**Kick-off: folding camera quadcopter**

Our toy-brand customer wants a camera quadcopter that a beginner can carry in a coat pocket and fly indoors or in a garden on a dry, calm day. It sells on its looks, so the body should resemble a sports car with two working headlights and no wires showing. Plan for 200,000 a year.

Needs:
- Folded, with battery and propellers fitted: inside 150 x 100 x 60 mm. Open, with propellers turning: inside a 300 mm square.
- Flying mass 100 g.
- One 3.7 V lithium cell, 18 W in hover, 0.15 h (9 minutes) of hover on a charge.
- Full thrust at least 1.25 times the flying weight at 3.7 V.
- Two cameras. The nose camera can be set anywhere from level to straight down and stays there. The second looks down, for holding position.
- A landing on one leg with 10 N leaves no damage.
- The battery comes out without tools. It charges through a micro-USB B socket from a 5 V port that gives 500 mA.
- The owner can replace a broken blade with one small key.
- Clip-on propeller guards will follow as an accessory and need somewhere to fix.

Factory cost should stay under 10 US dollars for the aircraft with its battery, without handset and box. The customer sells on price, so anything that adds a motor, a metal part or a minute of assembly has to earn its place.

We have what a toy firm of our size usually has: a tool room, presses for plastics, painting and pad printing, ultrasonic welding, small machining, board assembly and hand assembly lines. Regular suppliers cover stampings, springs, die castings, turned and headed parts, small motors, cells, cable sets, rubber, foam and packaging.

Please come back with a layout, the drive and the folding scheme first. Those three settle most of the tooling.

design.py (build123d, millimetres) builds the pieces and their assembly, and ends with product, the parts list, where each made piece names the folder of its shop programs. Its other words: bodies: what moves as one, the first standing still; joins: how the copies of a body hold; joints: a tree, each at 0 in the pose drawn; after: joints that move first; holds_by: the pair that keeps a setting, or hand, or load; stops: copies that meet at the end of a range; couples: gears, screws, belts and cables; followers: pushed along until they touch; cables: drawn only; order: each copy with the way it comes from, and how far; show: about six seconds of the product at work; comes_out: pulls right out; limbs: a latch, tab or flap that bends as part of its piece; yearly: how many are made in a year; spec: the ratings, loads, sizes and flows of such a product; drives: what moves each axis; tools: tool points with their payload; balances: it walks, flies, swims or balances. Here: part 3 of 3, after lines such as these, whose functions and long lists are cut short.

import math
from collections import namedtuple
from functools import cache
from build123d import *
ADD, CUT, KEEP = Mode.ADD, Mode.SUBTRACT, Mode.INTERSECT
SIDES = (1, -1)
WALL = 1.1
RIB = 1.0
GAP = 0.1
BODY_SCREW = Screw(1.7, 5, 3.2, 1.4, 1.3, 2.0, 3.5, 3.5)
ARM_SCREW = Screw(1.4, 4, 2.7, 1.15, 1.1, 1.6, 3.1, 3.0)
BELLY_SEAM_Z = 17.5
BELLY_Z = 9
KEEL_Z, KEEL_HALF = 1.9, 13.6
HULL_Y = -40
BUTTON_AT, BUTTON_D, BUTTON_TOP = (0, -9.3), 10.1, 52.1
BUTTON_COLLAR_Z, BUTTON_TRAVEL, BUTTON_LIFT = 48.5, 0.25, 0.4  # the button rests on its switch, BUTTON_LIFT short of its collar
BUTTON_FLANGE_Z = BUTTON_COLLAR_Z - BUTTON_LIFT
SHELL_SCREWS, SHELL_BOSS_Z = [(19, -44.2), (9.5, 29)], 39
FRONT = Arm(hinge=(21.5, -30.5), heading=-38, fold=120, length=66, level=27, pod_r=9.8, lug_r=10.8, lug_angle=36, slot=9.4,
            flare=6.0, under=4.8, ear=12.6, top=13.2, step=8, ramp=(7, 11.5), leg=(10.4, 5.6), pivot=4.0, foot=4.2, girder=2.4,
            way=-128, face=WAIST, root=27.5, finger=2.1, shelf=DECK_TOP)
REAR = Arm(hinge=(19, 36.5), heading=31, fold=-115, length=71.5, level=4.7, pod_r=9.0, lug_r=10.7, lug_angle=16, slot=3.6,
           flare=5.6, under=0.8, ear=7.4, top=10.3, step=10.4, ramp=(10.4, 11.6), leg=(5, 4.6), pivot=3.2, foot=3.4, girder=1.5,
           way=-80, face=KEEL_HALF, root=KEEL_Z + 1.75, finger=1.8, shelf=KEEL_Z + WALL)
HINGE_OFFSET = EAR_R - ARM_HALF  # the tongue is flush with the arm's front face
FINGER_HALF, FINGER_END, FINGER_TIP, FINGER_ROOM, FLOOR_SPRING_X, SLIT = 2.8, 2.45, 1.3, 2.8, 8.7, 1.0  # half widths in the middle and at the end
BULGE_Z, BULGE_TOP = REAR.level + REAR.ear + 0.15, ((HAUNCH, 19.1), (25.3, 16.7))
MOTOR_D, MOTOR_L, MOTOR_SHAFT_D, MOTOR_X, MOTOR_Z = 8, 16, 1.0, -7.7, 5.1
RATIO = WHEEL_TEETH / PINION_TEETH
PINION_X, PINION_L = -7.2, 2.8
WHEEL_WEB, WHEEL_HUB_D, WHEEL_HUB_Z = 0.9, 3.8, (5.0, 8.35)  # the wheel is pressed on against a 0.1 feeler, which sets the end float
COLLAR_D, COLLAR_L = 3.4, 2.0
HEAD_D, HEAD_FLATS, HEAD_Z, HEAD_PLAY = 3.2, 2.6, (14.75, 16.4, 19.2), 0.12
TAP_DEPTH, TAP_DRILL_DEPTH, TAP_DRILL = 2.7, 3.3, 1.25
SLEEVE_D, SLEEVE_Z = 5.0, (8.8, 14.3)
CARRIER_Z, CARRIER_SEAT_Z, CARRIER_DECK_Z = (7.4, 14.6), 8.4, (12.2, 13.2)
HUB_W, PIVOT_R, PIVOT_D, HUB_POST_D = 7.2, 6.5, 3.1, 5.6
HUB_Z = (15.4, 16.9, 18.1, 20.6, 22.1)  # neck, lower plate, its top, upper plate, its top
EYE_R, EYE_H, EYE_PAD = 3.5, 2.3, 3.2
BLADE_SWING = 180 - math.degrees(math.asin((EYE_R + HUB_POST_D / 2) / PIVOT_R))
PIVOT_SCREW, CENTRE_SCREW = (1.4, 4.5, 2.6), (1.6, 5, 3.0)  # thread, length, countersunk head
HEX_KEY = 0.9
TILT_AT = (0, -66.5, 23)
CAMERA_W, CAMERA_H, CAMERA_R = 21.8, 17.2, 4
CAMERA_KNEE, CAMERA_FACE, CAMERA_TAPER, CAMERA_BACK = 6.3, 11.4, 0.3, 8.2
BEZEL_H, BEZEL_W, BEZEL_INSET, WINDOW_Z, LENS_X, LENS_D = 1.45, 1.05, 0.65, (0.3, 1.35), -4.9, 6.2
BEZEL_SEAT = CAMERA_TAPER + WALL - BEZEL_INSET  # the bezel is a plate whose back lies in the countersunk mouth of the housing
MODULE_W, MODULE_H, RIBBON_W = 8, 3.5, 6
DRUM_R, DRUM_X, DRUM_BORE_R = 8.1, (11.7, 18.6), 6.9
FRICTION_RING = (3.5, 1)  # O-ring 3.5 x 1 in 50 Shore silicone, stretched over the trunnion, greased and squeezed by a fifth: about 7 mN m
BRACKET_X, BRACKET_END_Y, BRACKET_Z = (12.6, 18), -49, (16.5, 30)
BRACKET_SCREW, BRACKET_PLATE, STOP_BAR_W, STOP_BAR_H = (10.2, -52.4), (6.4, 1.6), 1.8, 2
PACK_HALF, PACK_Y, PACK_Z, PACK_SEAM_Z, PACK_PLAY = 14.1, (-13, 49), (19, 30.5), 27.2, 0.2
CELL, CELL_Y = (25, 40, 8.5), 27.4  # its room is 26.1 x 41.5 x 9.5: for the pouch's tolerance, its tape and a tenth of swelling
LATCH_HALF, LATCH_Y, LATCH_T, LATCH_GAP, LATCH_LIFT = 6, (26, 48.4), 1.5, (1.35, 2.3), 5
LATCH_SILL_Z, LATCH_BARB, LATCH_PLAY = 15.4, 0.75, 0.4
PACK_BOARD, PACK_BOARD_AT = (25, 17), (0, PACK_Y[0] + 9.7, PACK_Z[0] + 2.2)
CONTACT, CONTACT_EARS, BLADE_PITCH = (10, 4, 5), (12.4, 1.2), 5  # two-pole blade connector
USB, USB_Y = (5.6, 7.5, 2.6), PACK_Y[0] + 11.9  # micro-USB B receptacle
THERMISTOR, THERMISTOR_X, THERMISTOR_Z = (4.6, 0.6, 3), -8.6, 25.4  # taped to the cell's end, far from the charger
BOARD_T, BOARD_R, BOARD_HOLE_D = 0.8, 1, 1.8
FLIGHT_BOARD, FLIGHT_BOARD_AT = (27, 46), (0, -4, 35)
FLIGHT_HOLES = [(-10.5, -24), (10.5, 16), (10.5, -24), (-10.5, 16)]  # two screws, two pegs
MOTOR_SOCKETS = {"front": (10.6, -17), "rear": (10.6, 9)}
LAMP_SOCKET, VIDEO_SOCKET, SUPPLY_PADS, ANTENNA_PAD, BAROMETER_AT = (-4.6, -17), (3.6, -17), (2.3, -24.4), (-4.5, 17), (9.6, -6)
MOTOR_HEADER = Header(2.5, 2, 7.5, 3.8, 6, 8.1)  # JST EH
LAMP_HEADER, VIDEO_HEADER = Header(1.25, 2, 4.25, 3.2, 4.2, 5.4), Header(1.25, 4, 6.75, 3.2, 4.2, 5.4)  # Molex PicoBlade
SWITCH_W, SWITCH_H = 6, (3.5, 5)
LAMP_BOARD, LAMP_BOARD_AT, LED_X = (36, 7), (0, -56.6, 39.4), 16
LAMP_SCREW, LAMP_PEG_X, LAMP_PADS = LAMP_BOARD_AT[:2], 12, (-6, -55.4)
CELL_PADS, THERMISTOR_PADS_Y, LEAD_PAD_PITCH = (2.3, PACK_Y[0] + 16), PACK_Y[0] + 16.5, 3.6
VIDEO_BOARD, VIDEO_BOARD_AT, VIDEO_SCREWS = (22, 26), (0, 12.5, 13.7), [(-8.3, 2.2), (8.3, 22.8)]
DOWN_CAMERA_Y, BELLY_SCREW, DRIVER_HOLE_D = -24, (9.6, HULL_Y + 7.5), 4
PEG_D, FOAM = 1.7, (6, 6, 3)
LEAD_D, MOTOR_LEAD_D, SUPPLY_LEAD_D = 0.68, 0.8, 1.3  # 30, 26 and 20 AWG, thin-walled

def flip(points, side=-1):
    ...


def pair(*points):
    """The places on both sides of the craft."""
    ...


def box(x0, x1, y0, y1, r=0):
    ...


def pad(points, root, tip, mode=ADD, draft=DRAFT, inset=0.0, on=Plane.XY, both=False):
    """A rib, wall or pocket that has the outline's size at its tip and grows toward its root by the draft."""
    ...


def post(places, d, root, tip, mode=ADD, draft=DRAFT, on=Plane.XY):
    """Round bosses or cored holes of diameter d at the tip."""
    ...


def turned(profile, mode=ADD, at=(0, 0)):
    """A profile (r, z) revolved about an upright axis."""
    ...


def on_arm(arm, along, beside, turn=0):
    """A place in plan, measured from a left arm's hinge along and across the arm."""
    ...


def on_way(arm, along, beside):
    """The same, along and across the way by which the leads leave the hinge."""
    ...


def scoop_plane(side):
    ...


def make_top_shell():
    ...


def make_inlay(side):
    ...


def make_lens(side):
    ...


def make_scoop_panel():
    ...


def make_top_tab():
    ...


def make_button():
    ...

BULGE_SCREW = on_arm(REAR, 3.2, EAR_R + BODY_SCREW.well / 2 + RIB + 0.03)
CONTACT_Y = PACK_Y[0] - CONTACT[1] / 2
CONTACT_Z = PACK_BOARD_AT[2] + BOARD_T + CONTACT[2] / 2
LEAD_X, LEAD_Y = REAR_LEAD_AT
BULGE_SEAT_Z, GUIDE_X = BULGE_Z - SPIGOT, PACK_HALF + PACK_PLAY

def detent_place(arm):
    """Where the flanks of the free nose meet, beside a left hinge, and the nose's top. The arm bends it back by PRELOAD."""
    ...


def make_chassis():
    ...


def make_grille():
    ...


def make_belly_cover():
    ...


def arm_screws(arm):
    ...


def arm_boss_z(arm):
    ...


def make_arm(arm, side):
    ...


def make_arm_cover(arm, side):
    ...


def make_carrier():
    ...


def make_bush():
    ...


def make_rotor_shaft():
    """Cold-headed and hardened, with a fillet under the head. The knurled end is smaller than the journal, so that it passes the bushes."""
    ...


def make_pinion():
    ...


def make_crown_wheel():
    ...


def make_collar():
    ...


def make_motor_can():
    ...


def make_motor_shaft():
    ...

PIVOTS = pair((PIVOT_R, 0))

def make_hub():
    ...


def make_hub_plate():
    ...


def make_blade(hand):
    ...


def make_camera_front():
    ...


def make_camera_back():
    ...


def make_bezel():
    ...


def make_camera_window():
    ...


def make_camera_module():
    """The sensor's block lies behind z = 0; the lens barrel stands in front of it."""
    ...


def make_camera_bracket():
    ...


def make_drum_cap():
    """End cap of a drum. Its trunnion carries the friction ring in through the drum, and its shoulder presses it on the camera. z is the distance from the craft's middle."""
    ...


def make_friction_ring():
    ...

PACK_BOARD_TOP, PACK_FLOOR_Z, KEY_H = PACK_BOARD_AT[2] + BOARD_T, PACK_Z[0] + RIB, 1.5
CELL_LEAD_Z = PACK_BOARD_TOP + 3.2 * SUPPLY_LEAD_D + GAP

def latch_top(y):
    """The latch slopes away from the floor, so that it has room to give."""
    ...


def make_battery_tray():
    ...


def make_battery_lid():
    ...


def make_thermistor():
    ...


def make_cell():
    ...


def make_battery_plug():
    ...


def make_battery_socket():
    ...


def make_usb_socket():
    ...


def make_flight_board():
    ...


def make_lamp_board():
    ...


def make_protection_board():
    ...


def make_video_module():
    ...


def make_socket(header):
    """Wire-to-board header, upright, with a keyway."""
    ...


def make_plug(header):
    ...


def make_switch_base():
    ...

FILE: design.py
def make_switch_plunger():
    with BuildPart() as part:
        post([(0, 0)], 3.5, 1.5 + BUTTON_TRAVEL, SWITCH_H[1], draft=0)
    return part.part


def make_barometer_foam():
    with BuildPart() as part:
        Box(*FOAM, align=(Align.CENTER, Align.CENTER, Align.MIN))
    return part.part


def cross_recess(top, size):
    for half_x, half_y in ((size, size / 4), (size / 4, size)):
        pad(box(-half_x, half_x, -half_y, half_y), top - size * 0.8, top, CUT, 0)


def make_tapping_screw(screw):
    r, head, point = screw.d / 2, screw.head / 2, screw.d * 0.8
    with BuildPart() as part:
        turned([(0, -screw.length), (0.15, -screw.length), (r, point - screw.length), (r, 0), (head, 0), (head, screw.head_h * 0.55), (head * 0.7, screw.head_h), (0, screw.head_h)])
        cross_recess(screw.head_h, head * 0.5)
    return part.part


def make_hub_screw(d, length, head):
    """Countersunk, with a hexagon socket."""
    with BuildPart() as part:
        turned([(0, -length), (d / 2 - 0.2, -length), (d / 2, 0.2 - length), (d / 2, (d - head) / 2), (head / 2, 0), (0, 0)])
        with BuildSketch():
            RegularPolygon(HEX_KEY / 2, 6, major_radius=False)
        extrude(amount=-d * 0.45, mode=CUT)
    return part.part


# ---------------------------------------------------------------- places

# hand: 1 turns anticlockwise seen from above, -1 clockwise. angle: where the hub points.
Station = namedtuple("Station", "name number arm side hand angle")
STATIONS = [Station("front left", 1, FRONT, 1, -1, 56), Station("front right", 2, FRONT, -1, 1, 132),
            Station("rear left", 3, REAR, 1, 1, 125), Station("rear right", 4, REAR, -1, -1, 46)]


def pod_place(s, angle):
    x, y = on_arm(s.arm, s.arm.length, -HINGE_OFFSET)
    return Location((s.side * x, y, s.arm.level), (0, 0, angle))


def arm_place(s):
    return pod_place(s, s.arm.heading if s.side > 0 else 180 - s.arm.heading)


def rotor_place(s):
    return pod_place(s, s.angle)


def along_motor(s, x):
    return arm_place(s) * Plane((x, 0, MOTOR_Z), (0, 0, 1), (1, 0, 0)).location


def blade_places(s):
    return [rotor_place(s) * Rot(0, 0, turn) * Pos(PIVOT_R, 0, HUB_Z[2] + GAP) for turn in (0, 180)]


def point(place, x, y, z):
    return [round(v, 3) for v in (place * Pos(x, y, z)).position]


UPSIDE_DOWN = Rot(180, 0, 0)
CAMERA_PLACE = Location(TILT_AT, (90, 0, 0))
BOARD_TOP = FLIGHT_BOARD_AT[2] + BOARD_T
MOTOR_SOCKET_PLACES = [Location((*at, BOARD_TOP), (0, 0, turn)) for end, turn in (("front", 90), ("rear", -90)) for at in pair(MOTOR_SOCKETS[end])]

if __name__ == "__main__":
    small_screw, large_screw = make_tapping_screw(ARM_SCREW), make_tapping_screw(BODY_SCREW)
    carrier, bush, shaft, wheel, collar, pinion = make_carrier(), make_bush(), make_rotor_shaft(), make_crown_wheel(), make_collar(), make_pinion()
    can, motor_shaft, hub, hub_plate = make_motor_can(), make_motor_shaft(), make_hub(), make_hub_plate()
    blade = {hand: make_blade(hand) for hand in SIDES}
    pivot_screw, centre_screw = make_hub_screw(*PIVOT_SCREW), make_hub_screw(*CENTRE_SCREW)
    scoop_panel, drum_cap, friction_ring, camera_module = make_scoop_panel(), make_drum_cap(), make_friction_ring(), make_camera_module()
    socket, plug = make_socket(MOTOR_HEADER), make_plug(MOTOR_HEADER)
    front_left, front_right, rear_left, rear_right = STATIONS
    assembly = Compound(children=[
        Location() * make_chassis(),  # Chassis-1
        Location() * make_top_shell(),  # Top shell-1
        Location() * make_belly_cover(),  # Belly cover-1
        Location() * make_grille(),  # Grille-1
        Location() * make_inlay(1),  # Left inlay-1
        Location() * make_inlay(-1),  # Right inlay-1
        Location() * make_lens(1),  # Left lens-1
        Location() * make_lens(-1),  # Right lens-1
        *[scoop_plane(side).location * scoop_panel for side in SIDES],  # Scoop panel
        Location() * make_top_tab(),  # Top tab-1
        Pos(*BUTTON_AT) * make_button(),  # Button-1
        arm_place(front_left) * make_arm(FRONT, 1),  # Front left arm-1
        arm_place(front_right) * make_arm(FRONT, -1),  # Front right arm-1
        arm_place(rear_left) * make_arm(REAR, 1),  # Rear left arm-1
        arm_place(rear_right) * make_arm(REAR, -1),  # Rear right arm-1
        arm_place(front_left) * make_arm_cover(FRONT, 1),  # Front left cover-1
        arm_place(front_right) * make_arm_cover(FRONT, -1),  # Front right cover-1
        arm_place(rear_left) * make_arm_cover(REAR, 1),  # Rear left cover-1
        arm_place(rear_right) * make_arm_cover(REAR, -1),  # Rear right cover-1
        *[arm_place(s) * Pos(*at, arm_boss_z(s.arm) - RIB) * UPSIDE_DOWN * small_screw for s in STATIONS for at in arm_screws(s.arm)],  # Arm screw
        *[along_motor(s, MOTOR_X) * can for s in STATIONS],  # Motor can
        *[along_motor(s, MOTOR_X) * motor_shaft for s in STATIONS],  # Motor shaft
        *[along_motor(s, PINION_X) * pinion for s in STATIONS],  # Pinion
        *[arm_place(s) * carrier for s in STATIONS],  # Bearing carrier
        *[arm_place(s) * end * bush for s in STATIONS for end in (Pos(0, 0, SLEEVE_Z[1]), Pos(0, 0, SLEEVE_Z[0]) * UPSIDE_DOWN)],  # Bush
        *[rotor_place(s) * shaft for s in STATIONS],  # Rotor shaft
        *[arm_place(s) * wheel for s in STATIONS],  # Crown wheel
        *[arm_place(s) * Pos(0, 0, WHEEL_HUB_Z[0] - COLLAR_L) * collar for s in STATIONS],  # Collar
        *[rotor_place(s) * hub for s in STATIONS],  # Hub
        *[rotor_place(s) * hub_plate for s in STATIONS],  # Hub plate
        *[place * blade[-1] for s in STATIONS if s.hand < 0 for place in blade_places(s)],  # Clockwise blade
        *[place * blade[1] for s in STATIONS if s.hand > 0 for place in blade_places(s)],  # Anticlockwise blade
        *[rotor_place(s) * Pos(*at, HUB_Z[4]) * pivot_screw for s in STATIONS for at in PIVOTS],  # Pivot screw
        *[rotor_place(s) * Pos(0, 0, HUB_Z[4]) * centre_screw for s in STATIONS],  # Centre screw
        Location() * make_camera_bracket(),  # Camera bracket-1
        *[Location(TILT_AT, (0, side * 90, 0)) * drum_cap for side in SIDES],  # Drum cap
        *[Location(TILT_AT, (0, side * 90, 0)) * Pos(0, 0, (CAMERA_W / 2 + DRUM_X[0]) / 2) * friction_ring for side in SIDES],  # Friction ring
        CAMERA_PLACE * make_camera_front(),  # Camera front-1
        CAMERA_PLACE * make_camera_back(),  # Camera back-1
        CAMERA_PLACE * Pos(0, 0, CAMERA_FACE) * make_bezel(),  # Camera bezel-1
        CAMERA_PLACE * Pos(0, 0, CAMERA_FACE) * make_camera_window(),  # Camera window-1
        CAMERA_PLACE * Pos(LENS_X, 0, CAMERA_FACE - BEZEL_SEAT) * camera_module,  # Camera module-1
        Pos(0, DOWN_CAMERA_Y, BELLY_Z + WALL) * UPSIDE_DOWN * camera_module,  # Camera module-2
        Pos(*VIDEO_BOARD_AT) * make_video_module(),  # Video module-1
        Pos(*FLIGHT_BOARD_AT) * make_flight_board(),  # Flight board-1
        Pos(*LAMP_BOARD_AT) * make_lamp_board(),  # Lamp board-1
        *[place * socket for place in MOTOR_SOCKET_PLACES],  # Lead socket
        *[place * plug for place in MOTOR_SOCKET_PLACES],  # Lead plug
        Pos(*LAMP_SOCKET, BOARD_TOP) * make_socket(LAMP_HEADER),  # Lamp socket-1
        Pos(*LAMP_SOCKET, BOARD_TOP) * make_plug(LAMP_HEADER),  # Lamp plug-1
        Pos(*VIDEO_SOCKET, BOARD_TOP) * make_socket(VIDEO_HEADER),  # Video socket-1
        Pos(*VIDEO_SOCKET, BOARD_TOP) * make_plug(VIDEO_HEADER),  # Video plug-1
        Pos(*BUTTON_AT, BOARD_TOP) * make_switch_base(),  # Switch base-1
        Pos(*BUTTON_AT, BOARD_TOP) * make_switch_plunger(),  # Switch plunger-1
        Pos(*BAROMETER_AT, BOARD_TOP) * make_barometer_foam(),  # Barometer foam-1
        Pos(0, CONTACT_Y, CONTACT_Z) * make_battery_plug(),  # Battery plug-1
        Location() * make_battery_tray(),  # Battery tray-1
        Location() * make_battery_lid(),  # Battery lid-1
        Pos(0, CELL_Y, PACK_FLOOR_Z + CELL[2] / 2) * make_cell(),  # Cell-1
        Pos(*PACK_BOARD_AT) * make_protection_board(),  # Protection board-1
        Pos(THERMISTOR_X, CELL_Y - CELL[1] / 2 - THERMISTOR[1] / 2, THERMISTOR_Z) * make_thermistor(),  # Thermistor-1
        Pos(0, PACK_Y[0] + 2.5, CONTACT_Z) * make_battery_socket(),  # Battery socket-1
        Pos(PACK_HALF - 0.2, USB_Y, PACK_BOARD_TOP) * make_usb_socket(),  # Charge socket-1
        *[Pos(*at, SHELL_BOSS_Z - RIB) * UPSIDE_DOWN * large_screw for at in pair(*SHELL_SCREWS)],  # Shell screw
        *[Pos(*at, z - RIB) * UPSIDE_DOWN * large_screw for spot, z in ((BELLY_SCREW, BELLY_SEAM_Z), (BULGE_SCREW, BULGE_SEAT_Z)) for at in pair(spot)],  # Belly screw
        *[Pos(*at, BRACKET_Z[1] - BRACKET_PLATE[1]) * UPSIDE_DOWN * large_screw for at in pair(BRACKET_SCREW)],  # Bracket screw
        *[Pos(*at, z + BOARD_T) * small_screw for spots, z in ((FLIGHT_HOLES[:2], FLIGHT_BOARD_AT[2]), ([LAMP_SCREW], LAMP_BOARD_AT[2]), (VIDEO_SCREWS, VIDEO_BOARD_AT[2])) for at in spots],  # Board screw
    ])


# ---------------------------------------------------------------- wiring

def cable(d, finish, corners, r=None):
    """A cable through corners (body, place), bent at each with a radius of over three diameters."""
    r, spots = r or 3.2 * d, [Vector(*place) for _, place in corners]
    ways = [(b - a).normalized() for a, b in zip(spots, spots[1:])]
    through = [(corners[0][0], spots[0], ways[0])]
    for (body, _), spot, before, after in zip(corners[1:], spots[1:], ways, ways[1:]):
        back = r * math.tan(math.radians(before.get_angle(after)) / 2)
        through += [(body, spot - before * back, before), (body, spot + after * back, after)]
    through.append((corners[-1][0], spots[-1], ways[-1]))
    kept = [p for k, p in enumerate(through) if not k or (p[1] - through[k - 1][1]).length > 0.3]
    return {"d": d, "finish": finish, "through": [[body, [round(v, 2) for v in spot], [round(v, 3) for v in way]] for body, spot, way in kept]}


PLUG_TOP = BOARD_TOP + LAMP_HEADER.mated


def motor_lead(s, pole):
    """From the motor past the screw wells, up through the hinge post and out by the socket's slot, to its plug on the flight board."""
    arm, place, apart = s.arm, arm_place(s), pole * (MOTOR_LEAD_D / 2 + 0.02)
    run, beside = arm.ear - (5.4 if arm is FRONT else 4), pole * 3.2
    x, y = on_way(arm, 0, apart)
    in_arm = [(MOTOR_X - MOTOR_L, beside), (arm.step + 6 - arm.length, beside), (5.5 - arm.length, HINGE_OFFSET + 2 * apart), (-arm.length, HINGE_OFFSET + 2 * apart)]
    plug_x, plug_y = MOTOR_SOCKETS["front" if arm is FRONT else "rear"]
    plug_y, plug_z = plug_y + pole * MOTOR_HEADER.pitch / 2, BOARD_TOP + MOTOR_HEADER.mated
    high = plug_z + 3.1
    if arm is FRONT:
        out_x, out_y = on_way(arm, 8, 1.6 * apart)
        in_body = [(x, y, high - 0.6), (out_x, out_y, high - 0.6), (plug_x - apart, out_y, high + apart), (plug_x, plug_y, high + apart)]
    else:
        up_y, low, level = LEAD_Y + apart, BULGE_Z + 3.9, PACK_Z[0] - 0.5 + apart
        in_body = [(x, y, low), (*on_way(arm, 4.9, apart), low), (LEAD_X + 1.2 * apart - 0.3, 29.2 - 0.7 * apart, low + 0.4 + 2.2 * apart), (LEAD_X, 27.1, level), (LEAD_X, up_y, level), (LEAD_X, up_y, 38),
                   (plug_x - 1.2 * apart, 17 + apart, high - apart), (plug_x, plug_y, high - apart)]
    corners = [(f"{s.name} arm", point(place, px, s.side * py, run)) for px, py in in_arm] + [("frame", p) for p in flip([*in_body, (plug_x, plug_y, plug_z)], s.side)]
    return cable(MOTOR_LEAD_D, {(-1, 1): "red", (-1, -1): "blue", (1, 1): "white", (1, -1): "black"}[s.hand, pole if arm is REAR else -pole] + " plastic", corners)


def fixed(*places, body="frame"):
    return [(body, place) for place in places]


def lamp_lead(pole):
    start, end = (LAMP_PADS[0] + pole * LEAD_PAD_PITCH / 2, LAMP_PADS[1]), (LAMP_SOCKET[0] + pole * LAMP_HEADER.pitch / 2, LAMP_SOCKET[1])
    return fixed((*start, LAMP_BOARD_AT[2] + BOARD_T), (*start, 44), (*end, 44), (*end, PLUG_TOP))


def supply_lead(pole):
    x, y = pole * SUPPLY_PADS[0], SUPPLY_PADS[1]
    return fixed((x, CONTACT_Y - CONTACT[1] / 2, CONTACT_Z), (x, -33.2, CONTACT_Z), (x, -33.2, 40.4), (x, y, 40.4), (x, y, BOARD_TOP))


def cell_lead(pole):
    x, z = pole * CELL_PADS[0], CELL_LEAD_Z
    return fixed((x, CELL_Y - CELL[1] / 2, z), (x, CELL_PADS[1], z), (x, CELL_PADS[1], PACK_BOARD_TOP), body="battery")


def thermistor_lead(pole):
    x = THERMISTOR_X + pole * LEAD_PAD_PITCH / 2
    return fixed((x, CELL_Y - CELL[1] / 2 - THERMISTOR[1], THERMISTOR_Z), (x, THERMISTOR_PADS_Y, THERMISTOR_Z), (x, THERMISTOR_PADS_Y, PACK_BOARD_TOP), body="battery")


def video_lead(pole):
    x, z, (plug_x, plug_y) = 6.9 + pole * 0.7, VIDEO_TOP + 2.4, VIDEO_SOCKET
    plug_x += pole * VIDEO_HEADER.pitch
    return fixed((x, VIDEO_FRONT + 7, z), (x, -28.6, z), (x, -28.6, 45.4), (plug_x, plug_y, 45.4), (plug_x, plug_y, PLUG_TOP))


VIDEO_TOP, VIDEO_FRONT = VIDEO_BOARD_AT[2] + BOARD_T, VIDEO_BOARD_AT[1] - VIDEO_BOARD[1] / 2
_, TILT_Y, TILT_Z = TILT_AT
DOWN_RIBBON_Z = BELLY_Z + WALL + MODULE_H - 0.3
RIBBON_LOOP = [(-54, TILT_Z), (-52.5, 17.5), (-48, 17.5), (-46.5, 29), (-42.5, 29), (-42, BELLY_SEAM_Z + 1), (HULL_Y + 8, BELLY_SEAM_Z + 1)]  # 46 long; looking down takes 39


# ---------------------------------------------------------------- product

def moulded(folder, material, finish):
    return {"folder": folder, "material": material, "finish": finish}


def numbered(name, *numbers):
    return [f"{name}-{n}" for n in numbers]


def put(copies, way=None, travel=12):
    return {"put": [copies] if isinstance(copies, str) else copies, **({"from": list(way), "travel": travel} if way else {})}


def arm_copy(s, kind):
    return f"{s.name.capitalize()} {kind}-1"


def two(name, s):
    return numbered(name, 2 * s.number - 1, 2 * s.number)


def blade_copies(s):
    first = 1 if s.arm is FRONT else 3
    return numbered("Clockwise blade" if s.hand < 0 else "Anticlockwise blade", first, first + 1)


def outward(s):
    return [round(v, 5) for v in Plane(arm_place(s)).x_dir]


def finger_piece(s):
    return "Chassis-1" if s.arm is FRONT else "Belly cover-1"


def detent_limb(s):
    """A front finger bends at its root in the wall, a rear one with its tongue of the floor."""
    arm, (x, y, top) = s.arm, detent_place(s.arm)
    if arm is FRONT:
        inner, foot, root, swing = arm.face - arm.finger - 0.3, arm.root + 0.3, (arm.face + GAP - arm.finger / 2, arm.root + 0.3), 4.7
    else:
        inner, foot, root, swing = FLOOR_SPRING_X + 0.2, KEEL_Z - 0.3, (FLOOR_SPRING_X + 0.2, (KEEL_Z + arm.root) / 2), 6.1
    low, high = sorted((s.side * inner, s.side * (x - 0.09)))
    return {"name": f"{s.name} detent", "of": finger_piece(s), "box": [[low, y - FINGER_HALF - 0.5, foot], [high, y + FINGER_HALF + 0.5, top + 0.3]],
            "at": [s.side * root[0], y, root[1]], "axis": [0, -s.side, 0], "range": [0, swing]}


def stowed(s):
    """Rotor and blade angles with which the blades lie back along their arm, leaning a little away from the body."""
    heading = s.arm.heading + (6 if s.arm is FRONT else -12)
    heading = heading if s.side > 0 else 180 - heading
    turn = (heading - s.angle) % 180 - 90
    first = math.copysign(90, math.sin(math.radians(s.angle + turn - heading)))
    return {f"{s.name} rotor": turn, f"{s.name} blade 1": first, f"{s.name} blade 2": -first}


def fold_first(s):
    """What has to be stowed before an arm folds: its blades, and before a front arm the rear arm of its side."""
    if s.arm is REAR:
        return stowed(s)
    rear = STATIONS[s.number + 1]
    return {**stowed(rear), f"{rear.name} fold": -REAR.fold, **stowed(s)}


def station_joints(s):
    arm, rotor = f"{s.name} arm", f"{s.name} rotor"
    hinge = [s.side * s.arm.hinge[0], s.arm.hinge[1], s.arm.level + s.arm.ear / 2 + s.arm.under / 2]
    return [{"name": f"{s.name} fold", "type": "hinge", "on": "frame", "moves": arm, "at": hinge, "axis": [0, 0, s.side * math.copysign(1, s.arm.fold)], "range": [0, abs(s.arm.fold)],
             "after": fold_first(s), "lifted": True, "holds_by": [finger_piece(s), arm_copy(s, "cover")]},
            {"name": rotor, "type": "hinge", "on": arm, "moves": rotor, "at": point(arm_place(s), 0, 0, CARRIER_DECK_Z[0]), "axis": UP},
            {"name": f"{s.name} motor", "type": "hinge", "on": arm, "moves": f"{s.name} motor", "at": point(arm_place(s), MOTOR_X, 0, MOTOR_Z), "axis": outward(s)},
            *[{"name": f"{s.name} blade {k}", "type": "hinge", "on": rotor, "moves": f"{s.name} blade {k}", "at": point(place, 0, 0, EYE_H / 2), "axis": UP,
               "range": [-int(BLADE_SWING), int(BLADE_SWING)], "holds_by": "load"} for k, place in enumerate(blade_places(s), 1)]]


def station_bodies(s):
    n = s.number
    return {f"{s.name} arm": [arm_copy(s, "arm"), arm_copy(s, "cover"), *two("Arm screw", s), f"Motor can-{n}", f"Bearing carrier-{n}", *two("Bush", s)],
            f"{s.name} motor": [f"Motor shaft-{n}", f"Pinion-{n}"],
            f"{s.name} rotor": [f"Rotor shaft-{n}", f"Crown wheel-{n}", f"Collar-{n}", f"Hub-{n}", f"Hub plate-{n}", f"Centre screw-{n}", *two("Pivot screw", s)],
            **{f"{s.name} blade {k}": [copy] for k, copy in enumerate(blade_copies(s), 1)}}


def station_joins(s):
    n = s.number
    return [[arm_copy(s, "cover"), arm_copy(s, "arm"), "snap"],  # a dab of ABS cement from below then locks the hook in its catch
            [f"Pinion-{n}", f"Motor shaft-{n}", "press"],
            [f"Motor can-{n}", arm_copy(s, "arm"), "glue"],  # the saddles hold the can in mesh; a dab of silicone between them keeps it from turning
            [f"Crown wheel-{n}", f"Rotor shaft-{n}", "press"], [f"Collar-{n}", f"Rotor shaft-{n}", "press"],
            *[[bush, f"Bearing carrier-{n}", "press"] for bush in two("Bush", s)]]


def arm_groups(s):
    n, (upper, lower) = s.number, two("Bush", s)
    return [{"group": f"{s.name} spindle", "steps": [put(f"Bearing carrier-{n}"), put(upper, UP), put(lower, DOWN), put(f"Rotor shaft-{n}", UP, 20), put(f"Crown wheel-{n}", DOWN), put(f"Collar-{n}", DOWN)]},
            {"group": f"{s.name} motor", "steps": [put([f"Motor can-{n}", f"Motor shaft-{n}"]), put(f"Pinion-{n}", outward(s))]},
            {"group": f"{s.name} arm", "steps": [put(arm_copy(s, "arm")), put(f"@{s.name} motor", UP, 15), put(f"@{s.name} spindle", UP, 15), put(arm_copy(s, "cover"), UP, 20), put(two("Arm screw", s), DOWN)]}]


def propeller_steps(s):
    n = s.number
    return [put(f"Hub-{n}", UP), put(blade_copies(s), UP), put(f"Hub plate-{n}", UP), put([*two("Pivot screw", s), f"Centre screw-{n}"], UP)]


def spin(turns):
    return {f"{s.name} rotor": s.hand * 360 * turns for s in STATIONS}


UP, DOWN, AHEAD, BEHIND, LEFT, RIGHT = [0, 0, 1], [0, 0, -1], [0, -1, 0], [0, 1, 0], [1, 0, 0], [-1, 0, 0]
SILVER, BLACK = "#b4b6ba paint", "#161616 plastic"
MOTOR = "coreless DC motor 816, 8 x 16, 1 mm shaft, 3.7 V 7 W, 65000 rpm"
SWITCH = "tact switch 6 x 6 x 5, 12 V 50 mA"
LARGE_SCREW, SMALL_SCREW = ({"bought": f"TAPPING {screw.d}x{screw.length}"} for screw in (BODY_SCREW, ARM_SCREW))
SOCKETS, PLUGS = ([*numbered(f"Lead {kind}", 1, 2, 3, 4), f"Lamp {kind}-1", f"Video {kind}-1"] for kind in ("socket", "plug"))
ALL_STOWED = {joint: angle for s in STATIONS for joint, angle in stowed(s).items()}

product = {
    "name": "Folding dual-camera quadcopter",
    "yearly": 200000,
    "pieces": {
        "Chassis": moulded("chassis", "ABS", SILVER),
        "Top shell": moulded("top_shell", "ABS", SILVER),
        "Belly cover": moulded("belly_cover", "ABS", SILVER),
        "Grille": moulded("grille", "ABS", BLACK),
        "Left inlay": moulded("left_inlay", "ABS", "#2a2a2a plastic"),
        "Right inlay": moulded("right_inlay", "ABS", "#2a2a2a plastic"),
        "Left lens": moulded("left_lens", "PC", "#f4f8ff plastic"),
        "Right lens": moulded("right_lens", "PC", "#f4f8ff plastic"),
        "Scoop panel": moulded("scoop_panel", "ABS", "#2a2a2a plastic"),
        "Top tab": moulded("top_tab", "ABS", BLACK),
        "Button": moulded("button", "ABS", SILVER),
        **{f"{s.name.capitalize()} {kind}": moulded(f"{s.name} {kind}".replace(" ", "_"), "ABS", SILVER) for s in STATIONS for kind in ("arm", "cover")},
        "Bearing carrier": moulded("bearing_carrier", "acetal (POM)", BLACK),
        "Pinion": moulded("pinion", "PA6", "white plastic"),
        "Crown wheel": moulded("crown_wheel", "acetal (POM)", BLACK),
        "Collar": moulded("collar", "acetal (POM)", "white plastic"),
        "Rotor shaft": {"folder": "rotor_shaft", "material": "bolt steel 23MnB4", "finish": "nickel",
                        "threads": [{"male": False, "d": CENTRE_SCREW[0], "pitch": 0.35, "from": [0, 0, HEAD_Z[2]], "to": [0, 0, HEAD_Z[2] - TAP_DEPTH]}]},
        "Hub": moulded("hub", "ABS", BLACK),
        "Hub plate": moulded("hub_plate", "ABS", "#262626 plastic"),
        "Clockwise blade": moulded("clockwise_blade", "PP", "#303030 plastic"),
        "Anticlockwise blade": moulded("anticlockwise_blade", "PP", "#303030 plastic"),
        "Camera bracket": moulded("camera_bracket", "ABS", BLACK),
        "Drum cap": moulded("drum_cap", "ABS", BLACK),
        "Camera front": moulded("camera_front", "ABS", BLACK),
        "Camera back": moulded("camera_back", "ABS", BLACK),
        "Camera bezel": moulded("camera_bezel", "ABS", "#dcdee2 paint"),
        "Camera window": moulded("camera_window", "acrylic", "#0c0c0c plastic"),
        "Battery tray": moulded("battery_tray", "ABS", "#3a3a3c plastic"),
        "Battery lid": moulded("battery_lid", "ABS", "#3a3a3c plastic"),
        "Barometer foam": {"folder": "barometer_foam", "material": "foam", "finish": "black foam"},
        "Flight board": {"folder": "flight_board", "material": "FR4", "finish": "#174a7a plastic"},
        "Lamp board": {"folder": "lamp_board", "material": "FR4", "finish": "white plastic"},
        "Protection board": {"folder": "protection_board", "material": "FR4", "finish": "green plastic"},
        "Motor can": {"bought": MOTOR, "finish": "blackened steel", "material": "steel", "grams": 3.4},
        "Motor shaft": {"bought": MOTOR, "finish": "steel", "material": "steel", "grams": 0.06},
        "Bush": {"bought": "flanged sintered bronze bush 1.5 x 3 x 2", "finish": "bronze", "material": "sintered bronze", "grams": 0.1},
        "Friction ring": {"bought": f"ORING {FRICTION_RING[0]}x{FRICTION_RING[1]}", "material": "silicone"},
        "Camera module": {"bought": "CMOS camera module 720p with lens and ribbon, 2.8 V 0.15 W", "finish": "#0b3b30 plastic", "material": "plastic", "grams": 0.4},
        "Video module": {"bought": "WiFi video module for two cameras with optical flow, 3.7 V 1 W", "finish": "green plastic", "material": "FR4", "grams": 1.9},
        "Cell": {"bought": "lithium polymer pouch cell 852540, 3.7 V 750 mAh 25 C", "finish": "aluminium", "material": "aluminium", "grams": 17},
        "Thermistor": {"bought": "film NTC thermistor 10 kohm B3380 with leads, 5 V 3 mW", "finish": "#b8691c plastic", "material": "plastic", "grams": 0.02},
        "Battery plug": {"bought": "two-pole blade battery connector, plug, 15 A", "finish": BLACK, "material": "PA6", "grams": 0.4},
        "Battery socket": {"bought": "two-pole blade battery connector, socket, 15 A", "finish": BLACK, "material": "PA6", "grams": 0.4},
        "Charge socket": {"bought": "micro-USB B receptacle, 5 V 1.8 A", "finish": "nickel", "material": "stainless steel 304", "grams": 0.2},
        "Lead socket": {"bought": "2.5 mm header JST B2B-EH-A, 2 poles, 3 A", "finish": "white plastic", "material": "PA6", "grams": 0.16},
        "Lead plug": {"bought": "2.5 mm keyed plug JST EHR-2, 2 poles, 3 A", "finish": "white plastic", "material": "PA6", "grams": 0.12},
        "Lamp socket": {"bought": "1.25 mm header, 2 poles, 1 A", "finish": "white plastic", "material": "PA6", "grams": 0.07},
        "Lamp plug": {"bought": "1.25 mm keyed plug, 2 poles, 1 A", "finish": "white plastic", "material": "PA6", "grams": 0.04},
        "Video socket": {"bought": "1.25 mm header, 4 poles, 1 A", "finish": "white plastic", "material": "PA6", "grams": 0.12},
        "Video plug": {"bought": "1.25 mm keyed plug, 4 poles, 1 A", "finish": "white plastic", "material": "PA6", "grams": 0.07},
        "Switch base": {"bought": SWITCH, "finish": BLACK, "material": "PA6", "grams": 0.2},
        "Switch plunger": {"bought": SWITCH, "finish": BLACK, "material": "PA6", "grams": 0.04},
        "Pivot screw": {"bought": "countersunk thread-forming screw 1.4 x 4.5", "finish": "nickel", "material": "steel", "grams": 0.06,
                        "threads": [{"male": True, "d": PIVOT_SCREW[0], "pitch": -0.45, "from": [0, 0, -0.6], "to": [0, 0, -PIVOT_SCREW[1]]}]},
        "Centre screw": {"bought": "countersunk socket screw M1.6 x 5 with nylon locking patch", "finish": "nickel", "material": "steel", "grams": 0.08,
                         "threads": [{"male": True, "d": CENTRE_SCREW[0], "pitch": 0.35, "from": [0, 0, -0.7], "to": [0, 0, -CENTRE_SCREW[1]]}]},
        "Arm screw": SMALL_SCREW, "Board screw": SMALL_SCREW,
        "Shell screw": LARGE_SCREW, "Belly screw": LARGE_SCREW, "Bracket screw": LARGE_SCREW,
    },
    "bodies": {
        "frame": ["Chassis-1"],
        **{body: copies for s in STATIONS for body, copies in station_bodies(s).items()},
        "camera": ["Camera front-1", "Camera back-1", "Camera bezel-1", "Camera window-1", "Camera module-1"],
        "battery": ["Battery tray-1", "Battery lid-1", "Cell-1", "Protection board-1", "Thermistor-1", "Battery socket-1", "Charge socket-1"],
        "button": ["Button-1"],
        "plunger": ["Switch plunger-1"],
    },
    "joins": [
        *[join for s in STATIONS for join in station_joins(s)],
        *[[trim, "Top shell-1", "glue"] for trim in ("Left inlay-1", "Right inlay-1", "Left lens-1", "Right lens-1", "Scoop panel-1", "Scoop panel-2", "Top tab-1")],
        *[[part, "Camera front-1", "glue"] for part in ("Camera back-1", "Camera bezel-1")],
        *[[part, "Camera bezel-1", "glue"] for part in ("Camera window-1", "Camera module-1")],
        *[[cap, "Camera bracket-1", "glue"] for cap in numbered("Drum cap", 1, 2)],
        ["Camera module-2", "Belly cover-1", "glue"], ["Barometer foam-1", "Flight board-1", "glue"], ["Cell-1", "Battery tray-1", "glue"], ["Thermistor-1", "Cell-1", "glue"],  # double-sided tape
        *[[part, "Flight board-1", "solder"] for part in (*SOCKETS, "Switch base-1")],
        *[[plug, socket, "press"] for plug, socket in zip(PLUGS, SOCKETS)],  # friction locks, undone by hand
        ["Battery lid-1", "Battery tray-1", "glue"],
        ["Battery socket-1", "Protection board-1", "solder"], ["Charge socket-1", "Protection board-1", "solder"],
    ],
    "joints": [
        *[joint for s in STATIONS for joint in station_joints(s)],
        {"name": "camera tilt", "type": "hinge", "on": "frame", "moves": "camera", "at": TILT_AT, "axis": [1, 0, 0], "range": [0, 90], "holds_by": ["Friction ring-1", "Camera front-1"]},
        {"name": "battery", "type": "slide", "on": "frame", "moves": "battery", "at": [0, CELL_Y, CONTACT_Z], "axis": BEHIND, "range": [0, PACK_Y[1] - PACK_Y[0]], "comes_out": True,
         "after": {"battery latch": LATCH_LIFT}, "holds_by": ["Battery tray-1", "Belly cover-1"]},
        {"name": "button", "type": "slide", "on": "frame", "moves": "button", "at": [*BUTTON_AT, BUTTON_FLANGE_Z], "axis": DOWN, "range": [-BUTTON_LIFT, BUTTON_TRAVEL]},
        {"name": "switch", "type": "slide", "on": "frame", "moves": "plunger", "at": [*BUTTON_AT, BOARD_TOP + SWITCH_H[0]], "axis": DOWN, "range": [0, BUTTON_TRAVEL], "holds_by": ["Switch base-1", "Switch plunger-1"]},
    ],
    "limbs": [
        *[detent_limb(s) for s in STATIONS],
        {"name": "battery latch", "of": "Battery tray-1", "box": [[-LATCH_HALF - 0.4, LATCH_Y[0] + 0.5, LATCH_SILL_Z - 2], [LATCH_HALF + 0.4, LATCH_Y[1] + 0.4, latch_top(LATCH_Y[0]) + 0.4]],
         "at": [0, LATCH_Y[0] + 0.5, latch_top(LATCH_Y[0]) - LATCH_T / 2], "axis": [1, 0, 0], "range": [0, LATCH_LIFT]},
    ],
    "followers": [
        *[{"joint": f"{s.name} detent", "between": [f"{s.name} detent", arm_copy(s, "cover")], "toward": -1} for s in STATIONS],
        {"joint": "switch", "between": ["Switch plunger-1", "Button-1"], "toward": -1},
    ],
    "stops": [
        *[{"joint": f"{s.name} fold", "at": angle, "between": [arm_copy(s, "arm"), finger_piece(s)]} for s in STATIONS for angle in (0, abs(s.arm.fold))],
        {"joint": "camera tilt", "at": 0, "between": ["Camera back-1", "Camera bracket-1"]},
        {"joint": "camera tilt", "at": 90, "between": ["Camera front-1", "Camera bracket-1"]},
        {"joint": "battery", "at": 0, "between": ["Battery socket-1", "Battery plug-1"]},
        {"joint": "button", "at": -BUTTON_LIFT, "between": ["Button-1", "Top shell-1"]},
    ],
    "couples": [{"follows": f"{s.name} motor", "drive": f"{s.name} rotor", "ratio": RATIO, "between": [f"Pinion-{s.number}", f"Crown wheel-{s.number}"]} for s in STATIONS],
    # A motor has the fast winding: 0.37 ohm, 0.54 mN m an ampere, 0.14 A idle; the crown stage takes a tenth. Its leads, plug, MOSFET and shunt add 0.08 ohm,
    # and all four share 0.07 ohm of cell, protection, fuse and connector. With the cell at 3.7 V it draws 2.05 A, and its rotor turns at 9,500 rpm with 3.7 mN m
    # and lifts 40 g: 1.4 times the weight in all, and 1.7 times on a full cell. Hover takes 8,000 rpm, 2.6 mN m and three quarters of full duty.
    # The peak is what the flight board's limit of 2.5 A gives.
    "drives": [{"joint": f"{s.name} rotor", "by": [f"Motor can-{s.number}", f"Motor shaft-{s.number}"], "rated": 0.0035, "peak": 0.0046, "speed": 9500 * 6} for s in STATIONS],
    "tools": [{"on": "Camera window-1", "at": point(CAMERA_PLACE, LENS_X, 0, CAMERA_FACE + WINDOW_Z[1]), "payload_kg": 0}],
    "balances": True,

    # Rails:  VBAT 3.7 V, 4.8 A in hover, 8.6 A at full thrust and 10.4 A at most: cell > protection board > 15 A blade connector > 20 AWG leads > flight board.
    #         The protection opens at about 20 A when cold and 15 A when hot, never under 11 A, and closes again by itself; a 20 A fuse stands behind it.
    #         3.0 V, 60 mA: regulator on the flight board, for controller, inertial sensor, barometer and radio.
    #         5 V, 0.27 A: charge socket > charger with its lamp, on the protection board; two leads reach the thermistor on the cell.
    # Motors: each from VBAT through a low-side MOSFET with a 3 A flyback diode and a shunt with its amplifier; two 26 AWG leads through its hinge post to a keyed 3 A plug.
    #         The controller reads each shunt, ramps the start and holds the current to 2.5 A. It cuts a blocked motor, which stays at that limit at low duty, after 0.3 s.
    # Lamps:  35 mA from VBAT through a MOSFET; two leads from the lamp board to a keyed plug.
    # Video:  0.3 A from VBAT and serial data in one four-core lead; a ribbon to each camera. Each radio has a wire antenna.
    # Stop:   the button's switch tells the controller, which drops all gates; pull-downs hold them off in reset. Pulling the battery cuts everything.
    #         There are no brakes or encoders.
    "cables": [
        *[motor_lead(s, pole) for s in STATIONS for pole in SIDES],
        *[cable(LEAD_D, colour, lamp_lead(pole)) for pole, colour in zip(SIDES, ("red plastic", "black plastic"))],
        *[cable(SUPPLY_LEAD_D, colour, supply_lead(pole)) for pole, colour in zip(SIDES, ("red rubber", "black rubber"))],
        *[cable(SUPPLY_LEAD_D, colour, cell_lead(pole)) for pole, colour in zip(SIDES, ("red rubber", "black rubber"))],
        *[cable(0.4, "black plastic", thermistor_lead(pole)) for pole in SIDES],
        *[cable(0.6, f"{colour} plastic", video_lead(1.5 - pole)) for pole, colour in enumerate(("red", "black", "yellow", "white"))],
        cable(0.3, "#b8691c plastic", [*fixed(point(CAMERA_PLACE, LENS_X, 0, CAMERA_FACE - BEZEL_SEAT - MODULE_H), (LENS_X, TILT_Y - 4, TILT_Z), (0, TILT_Y + 3, TILT_Z), (0, TILT_Y + CAMERA_BACK + 0.6, TILT_Z), body="camera"),
                                       *fixed(*[(0, y, z) for y, z in RIBBON_LOOP], (0, -16, VIDEO_TOP + 2.2), (0, VIDEO_FRONT + 5.5, VIDEO_TOP + 2.2))], 1.2),
        cable(0.3, "#b8691c plastic", fixed((0, DOWN_CAMERA_Y + MODULE_W / 2, DOWN_RIBBON_Z), (0, -14, DOWN_RIBBON_Z), (0, -6, VIDEO_TOP + 0.6), (0, VIDEO_FRONT, VIDEO_TOP + 0.6)), 2),
        # The two quarter-wave antennas: stiff wires with open ends
        cable(0.6, "black plastic", fixed((*ANTENNA_PAD, BOARD_TOP), (*ANTENNA_PAD, 41), (ANTENNA_PAD[0], 36, 41), (4, 36, 41))),
        cable(0.6, "grey plastic", fixed((-6.5, 7, VIDEO_TOP), (-6.5, 7, VIDEO_TOP + 2.4), (-6.5, -4, VIDEO_TOP + 2.4), (-6.5, -12, BELLY_Z + WALL + 0.3), (-6.5, -19, BELLY_Z + WALL + 0.3))),
    ],
    "order": [
        *[group for s in STATIONS for group in arm_groups(s)],
        {"group": "flight board", "steps": [put("Flight board-1"), put(SOCKETS, UP), put(["Switch base-1", "Switch plunger-1"], UP), put("Barometer foam-1", UP)]},
        {"group": "top", "steps": [put("Top shell-1"), put(["Left inlay-1", "Right inlay-1", "Left lens-1", "Right lens-1", "Top tab-1"], UP),
                                   *[put(f"Scoop panel-{n}", scoop_plane(side).z_dir) for n, side in enumerate(SIDES, 1)]]},
        {"group": "camera", "steps": [put("Camera front-1"), put("Camera bezel-1", AHEAD), put("Camera window-1", AHEAD), put("Camera module-1", BEHIND, 15), put("Camera back-1", BEHIND)]},
        *[{"group": f"trunnion {n}", "steps": [put(f"Drum cap-{n}"), put(f"Friction ring-{n}", way)]} for n, way in ((1, RIGHT), (2, LEFT))],
        {"group": "camera mount", "steps": [put("Camera bracket-1"), put("@camera", AHEAD, 25), put("@trunnion 1", LEFT), put("@trunnion 2", RIGHT)]},
        {"group": "belly", "steps": [put("Belly cover-1"), put(["Camera module-2", "Video module-1"], UP, 20), put(numbered("Board screw", 4, 5), UP, 15)]},
        # The pack is wired in the open: the leads of cell and thermistor are soldered to the one board, and all three are laid in the tray together
        {"group": "cell", "steps": [put("Cell-1"), put("Thermistor-1", AHEAD)]},
        {"group": "protection board", "steps": [put("Protection board-1"), put(["Battery socket-1", "Charge socket-1"], UP)]},
        {"group": "battery", "steps": [put("Battery tray-1"), put(["@protection board", "@cell"], UP), put("Battery lid-1", UP)]},
        put("Chassis-1"), put("Grille-1", UP), put("Lamp board-1", UP), put("@flight board", UP), put(numbered("Board screw", 1, 2, 3), UP),
        # Chassis upside down: the connector lies in its slot and the rear arms stand in their sockets. Ribbon and video lead are plugged with the belly cover held beside the hull
        put("Battery plug-1", DOWN, 20), put("@camera mount", DOWN, 25), put(numbered("Bracket screw", 1, 2), DOWN, 20),
        put("@rear left arm", DOWN), put("@rear right arm", DOWN), put("@belly", DOWN, 25), put(numbered("Belly screw", 1, 2, 3, 4), DOWN, 15),
        # Upright again: the front arms stand in their seats and the button on its switch. One arm holds the shell on its spigots while the other drives the screws
        put("@front left arm", UP, 15), put("@front right arm", UP, 15), put(PLUGS, UP), put("Button-1", UP),
        put("@top", UP, 20), put(numbered("Shell screw", 1, 2, 3, 4), DOWN, 45),
        *[step for s in STATIONS for step in propeller_steps(s)],
        put("@battery", BEHIND, 65),
    ],
    "show": [
        {"light": True, "seconds": 0.4},
        {"move": {**spin(3), "camera tilt": 90}, "seconds": 1.6, "steady": True},
        {"move": {**spin(6), "camera tilt": 0}, "seconds": 1.6, "steady": True},
        {"move": {joint: angle + spin(6).get(joint, 0) for joint, angle in ALL_STOWED.items()}, "seconds": 0.8},
        {"move": {f"{s.name} fold": -REAR.fold for s in STATIONS if s.arm is REAR}, "seconds": 1},
        {"move": {f"{s.name} fold": FRONT.fold for s in STATIONS if s.arm is FRONT}, "seconds": 1},
    ],
    "spec": {"grams": 100, "volts": 3.7, "watts": 18, "run_hours": 0.15},
}
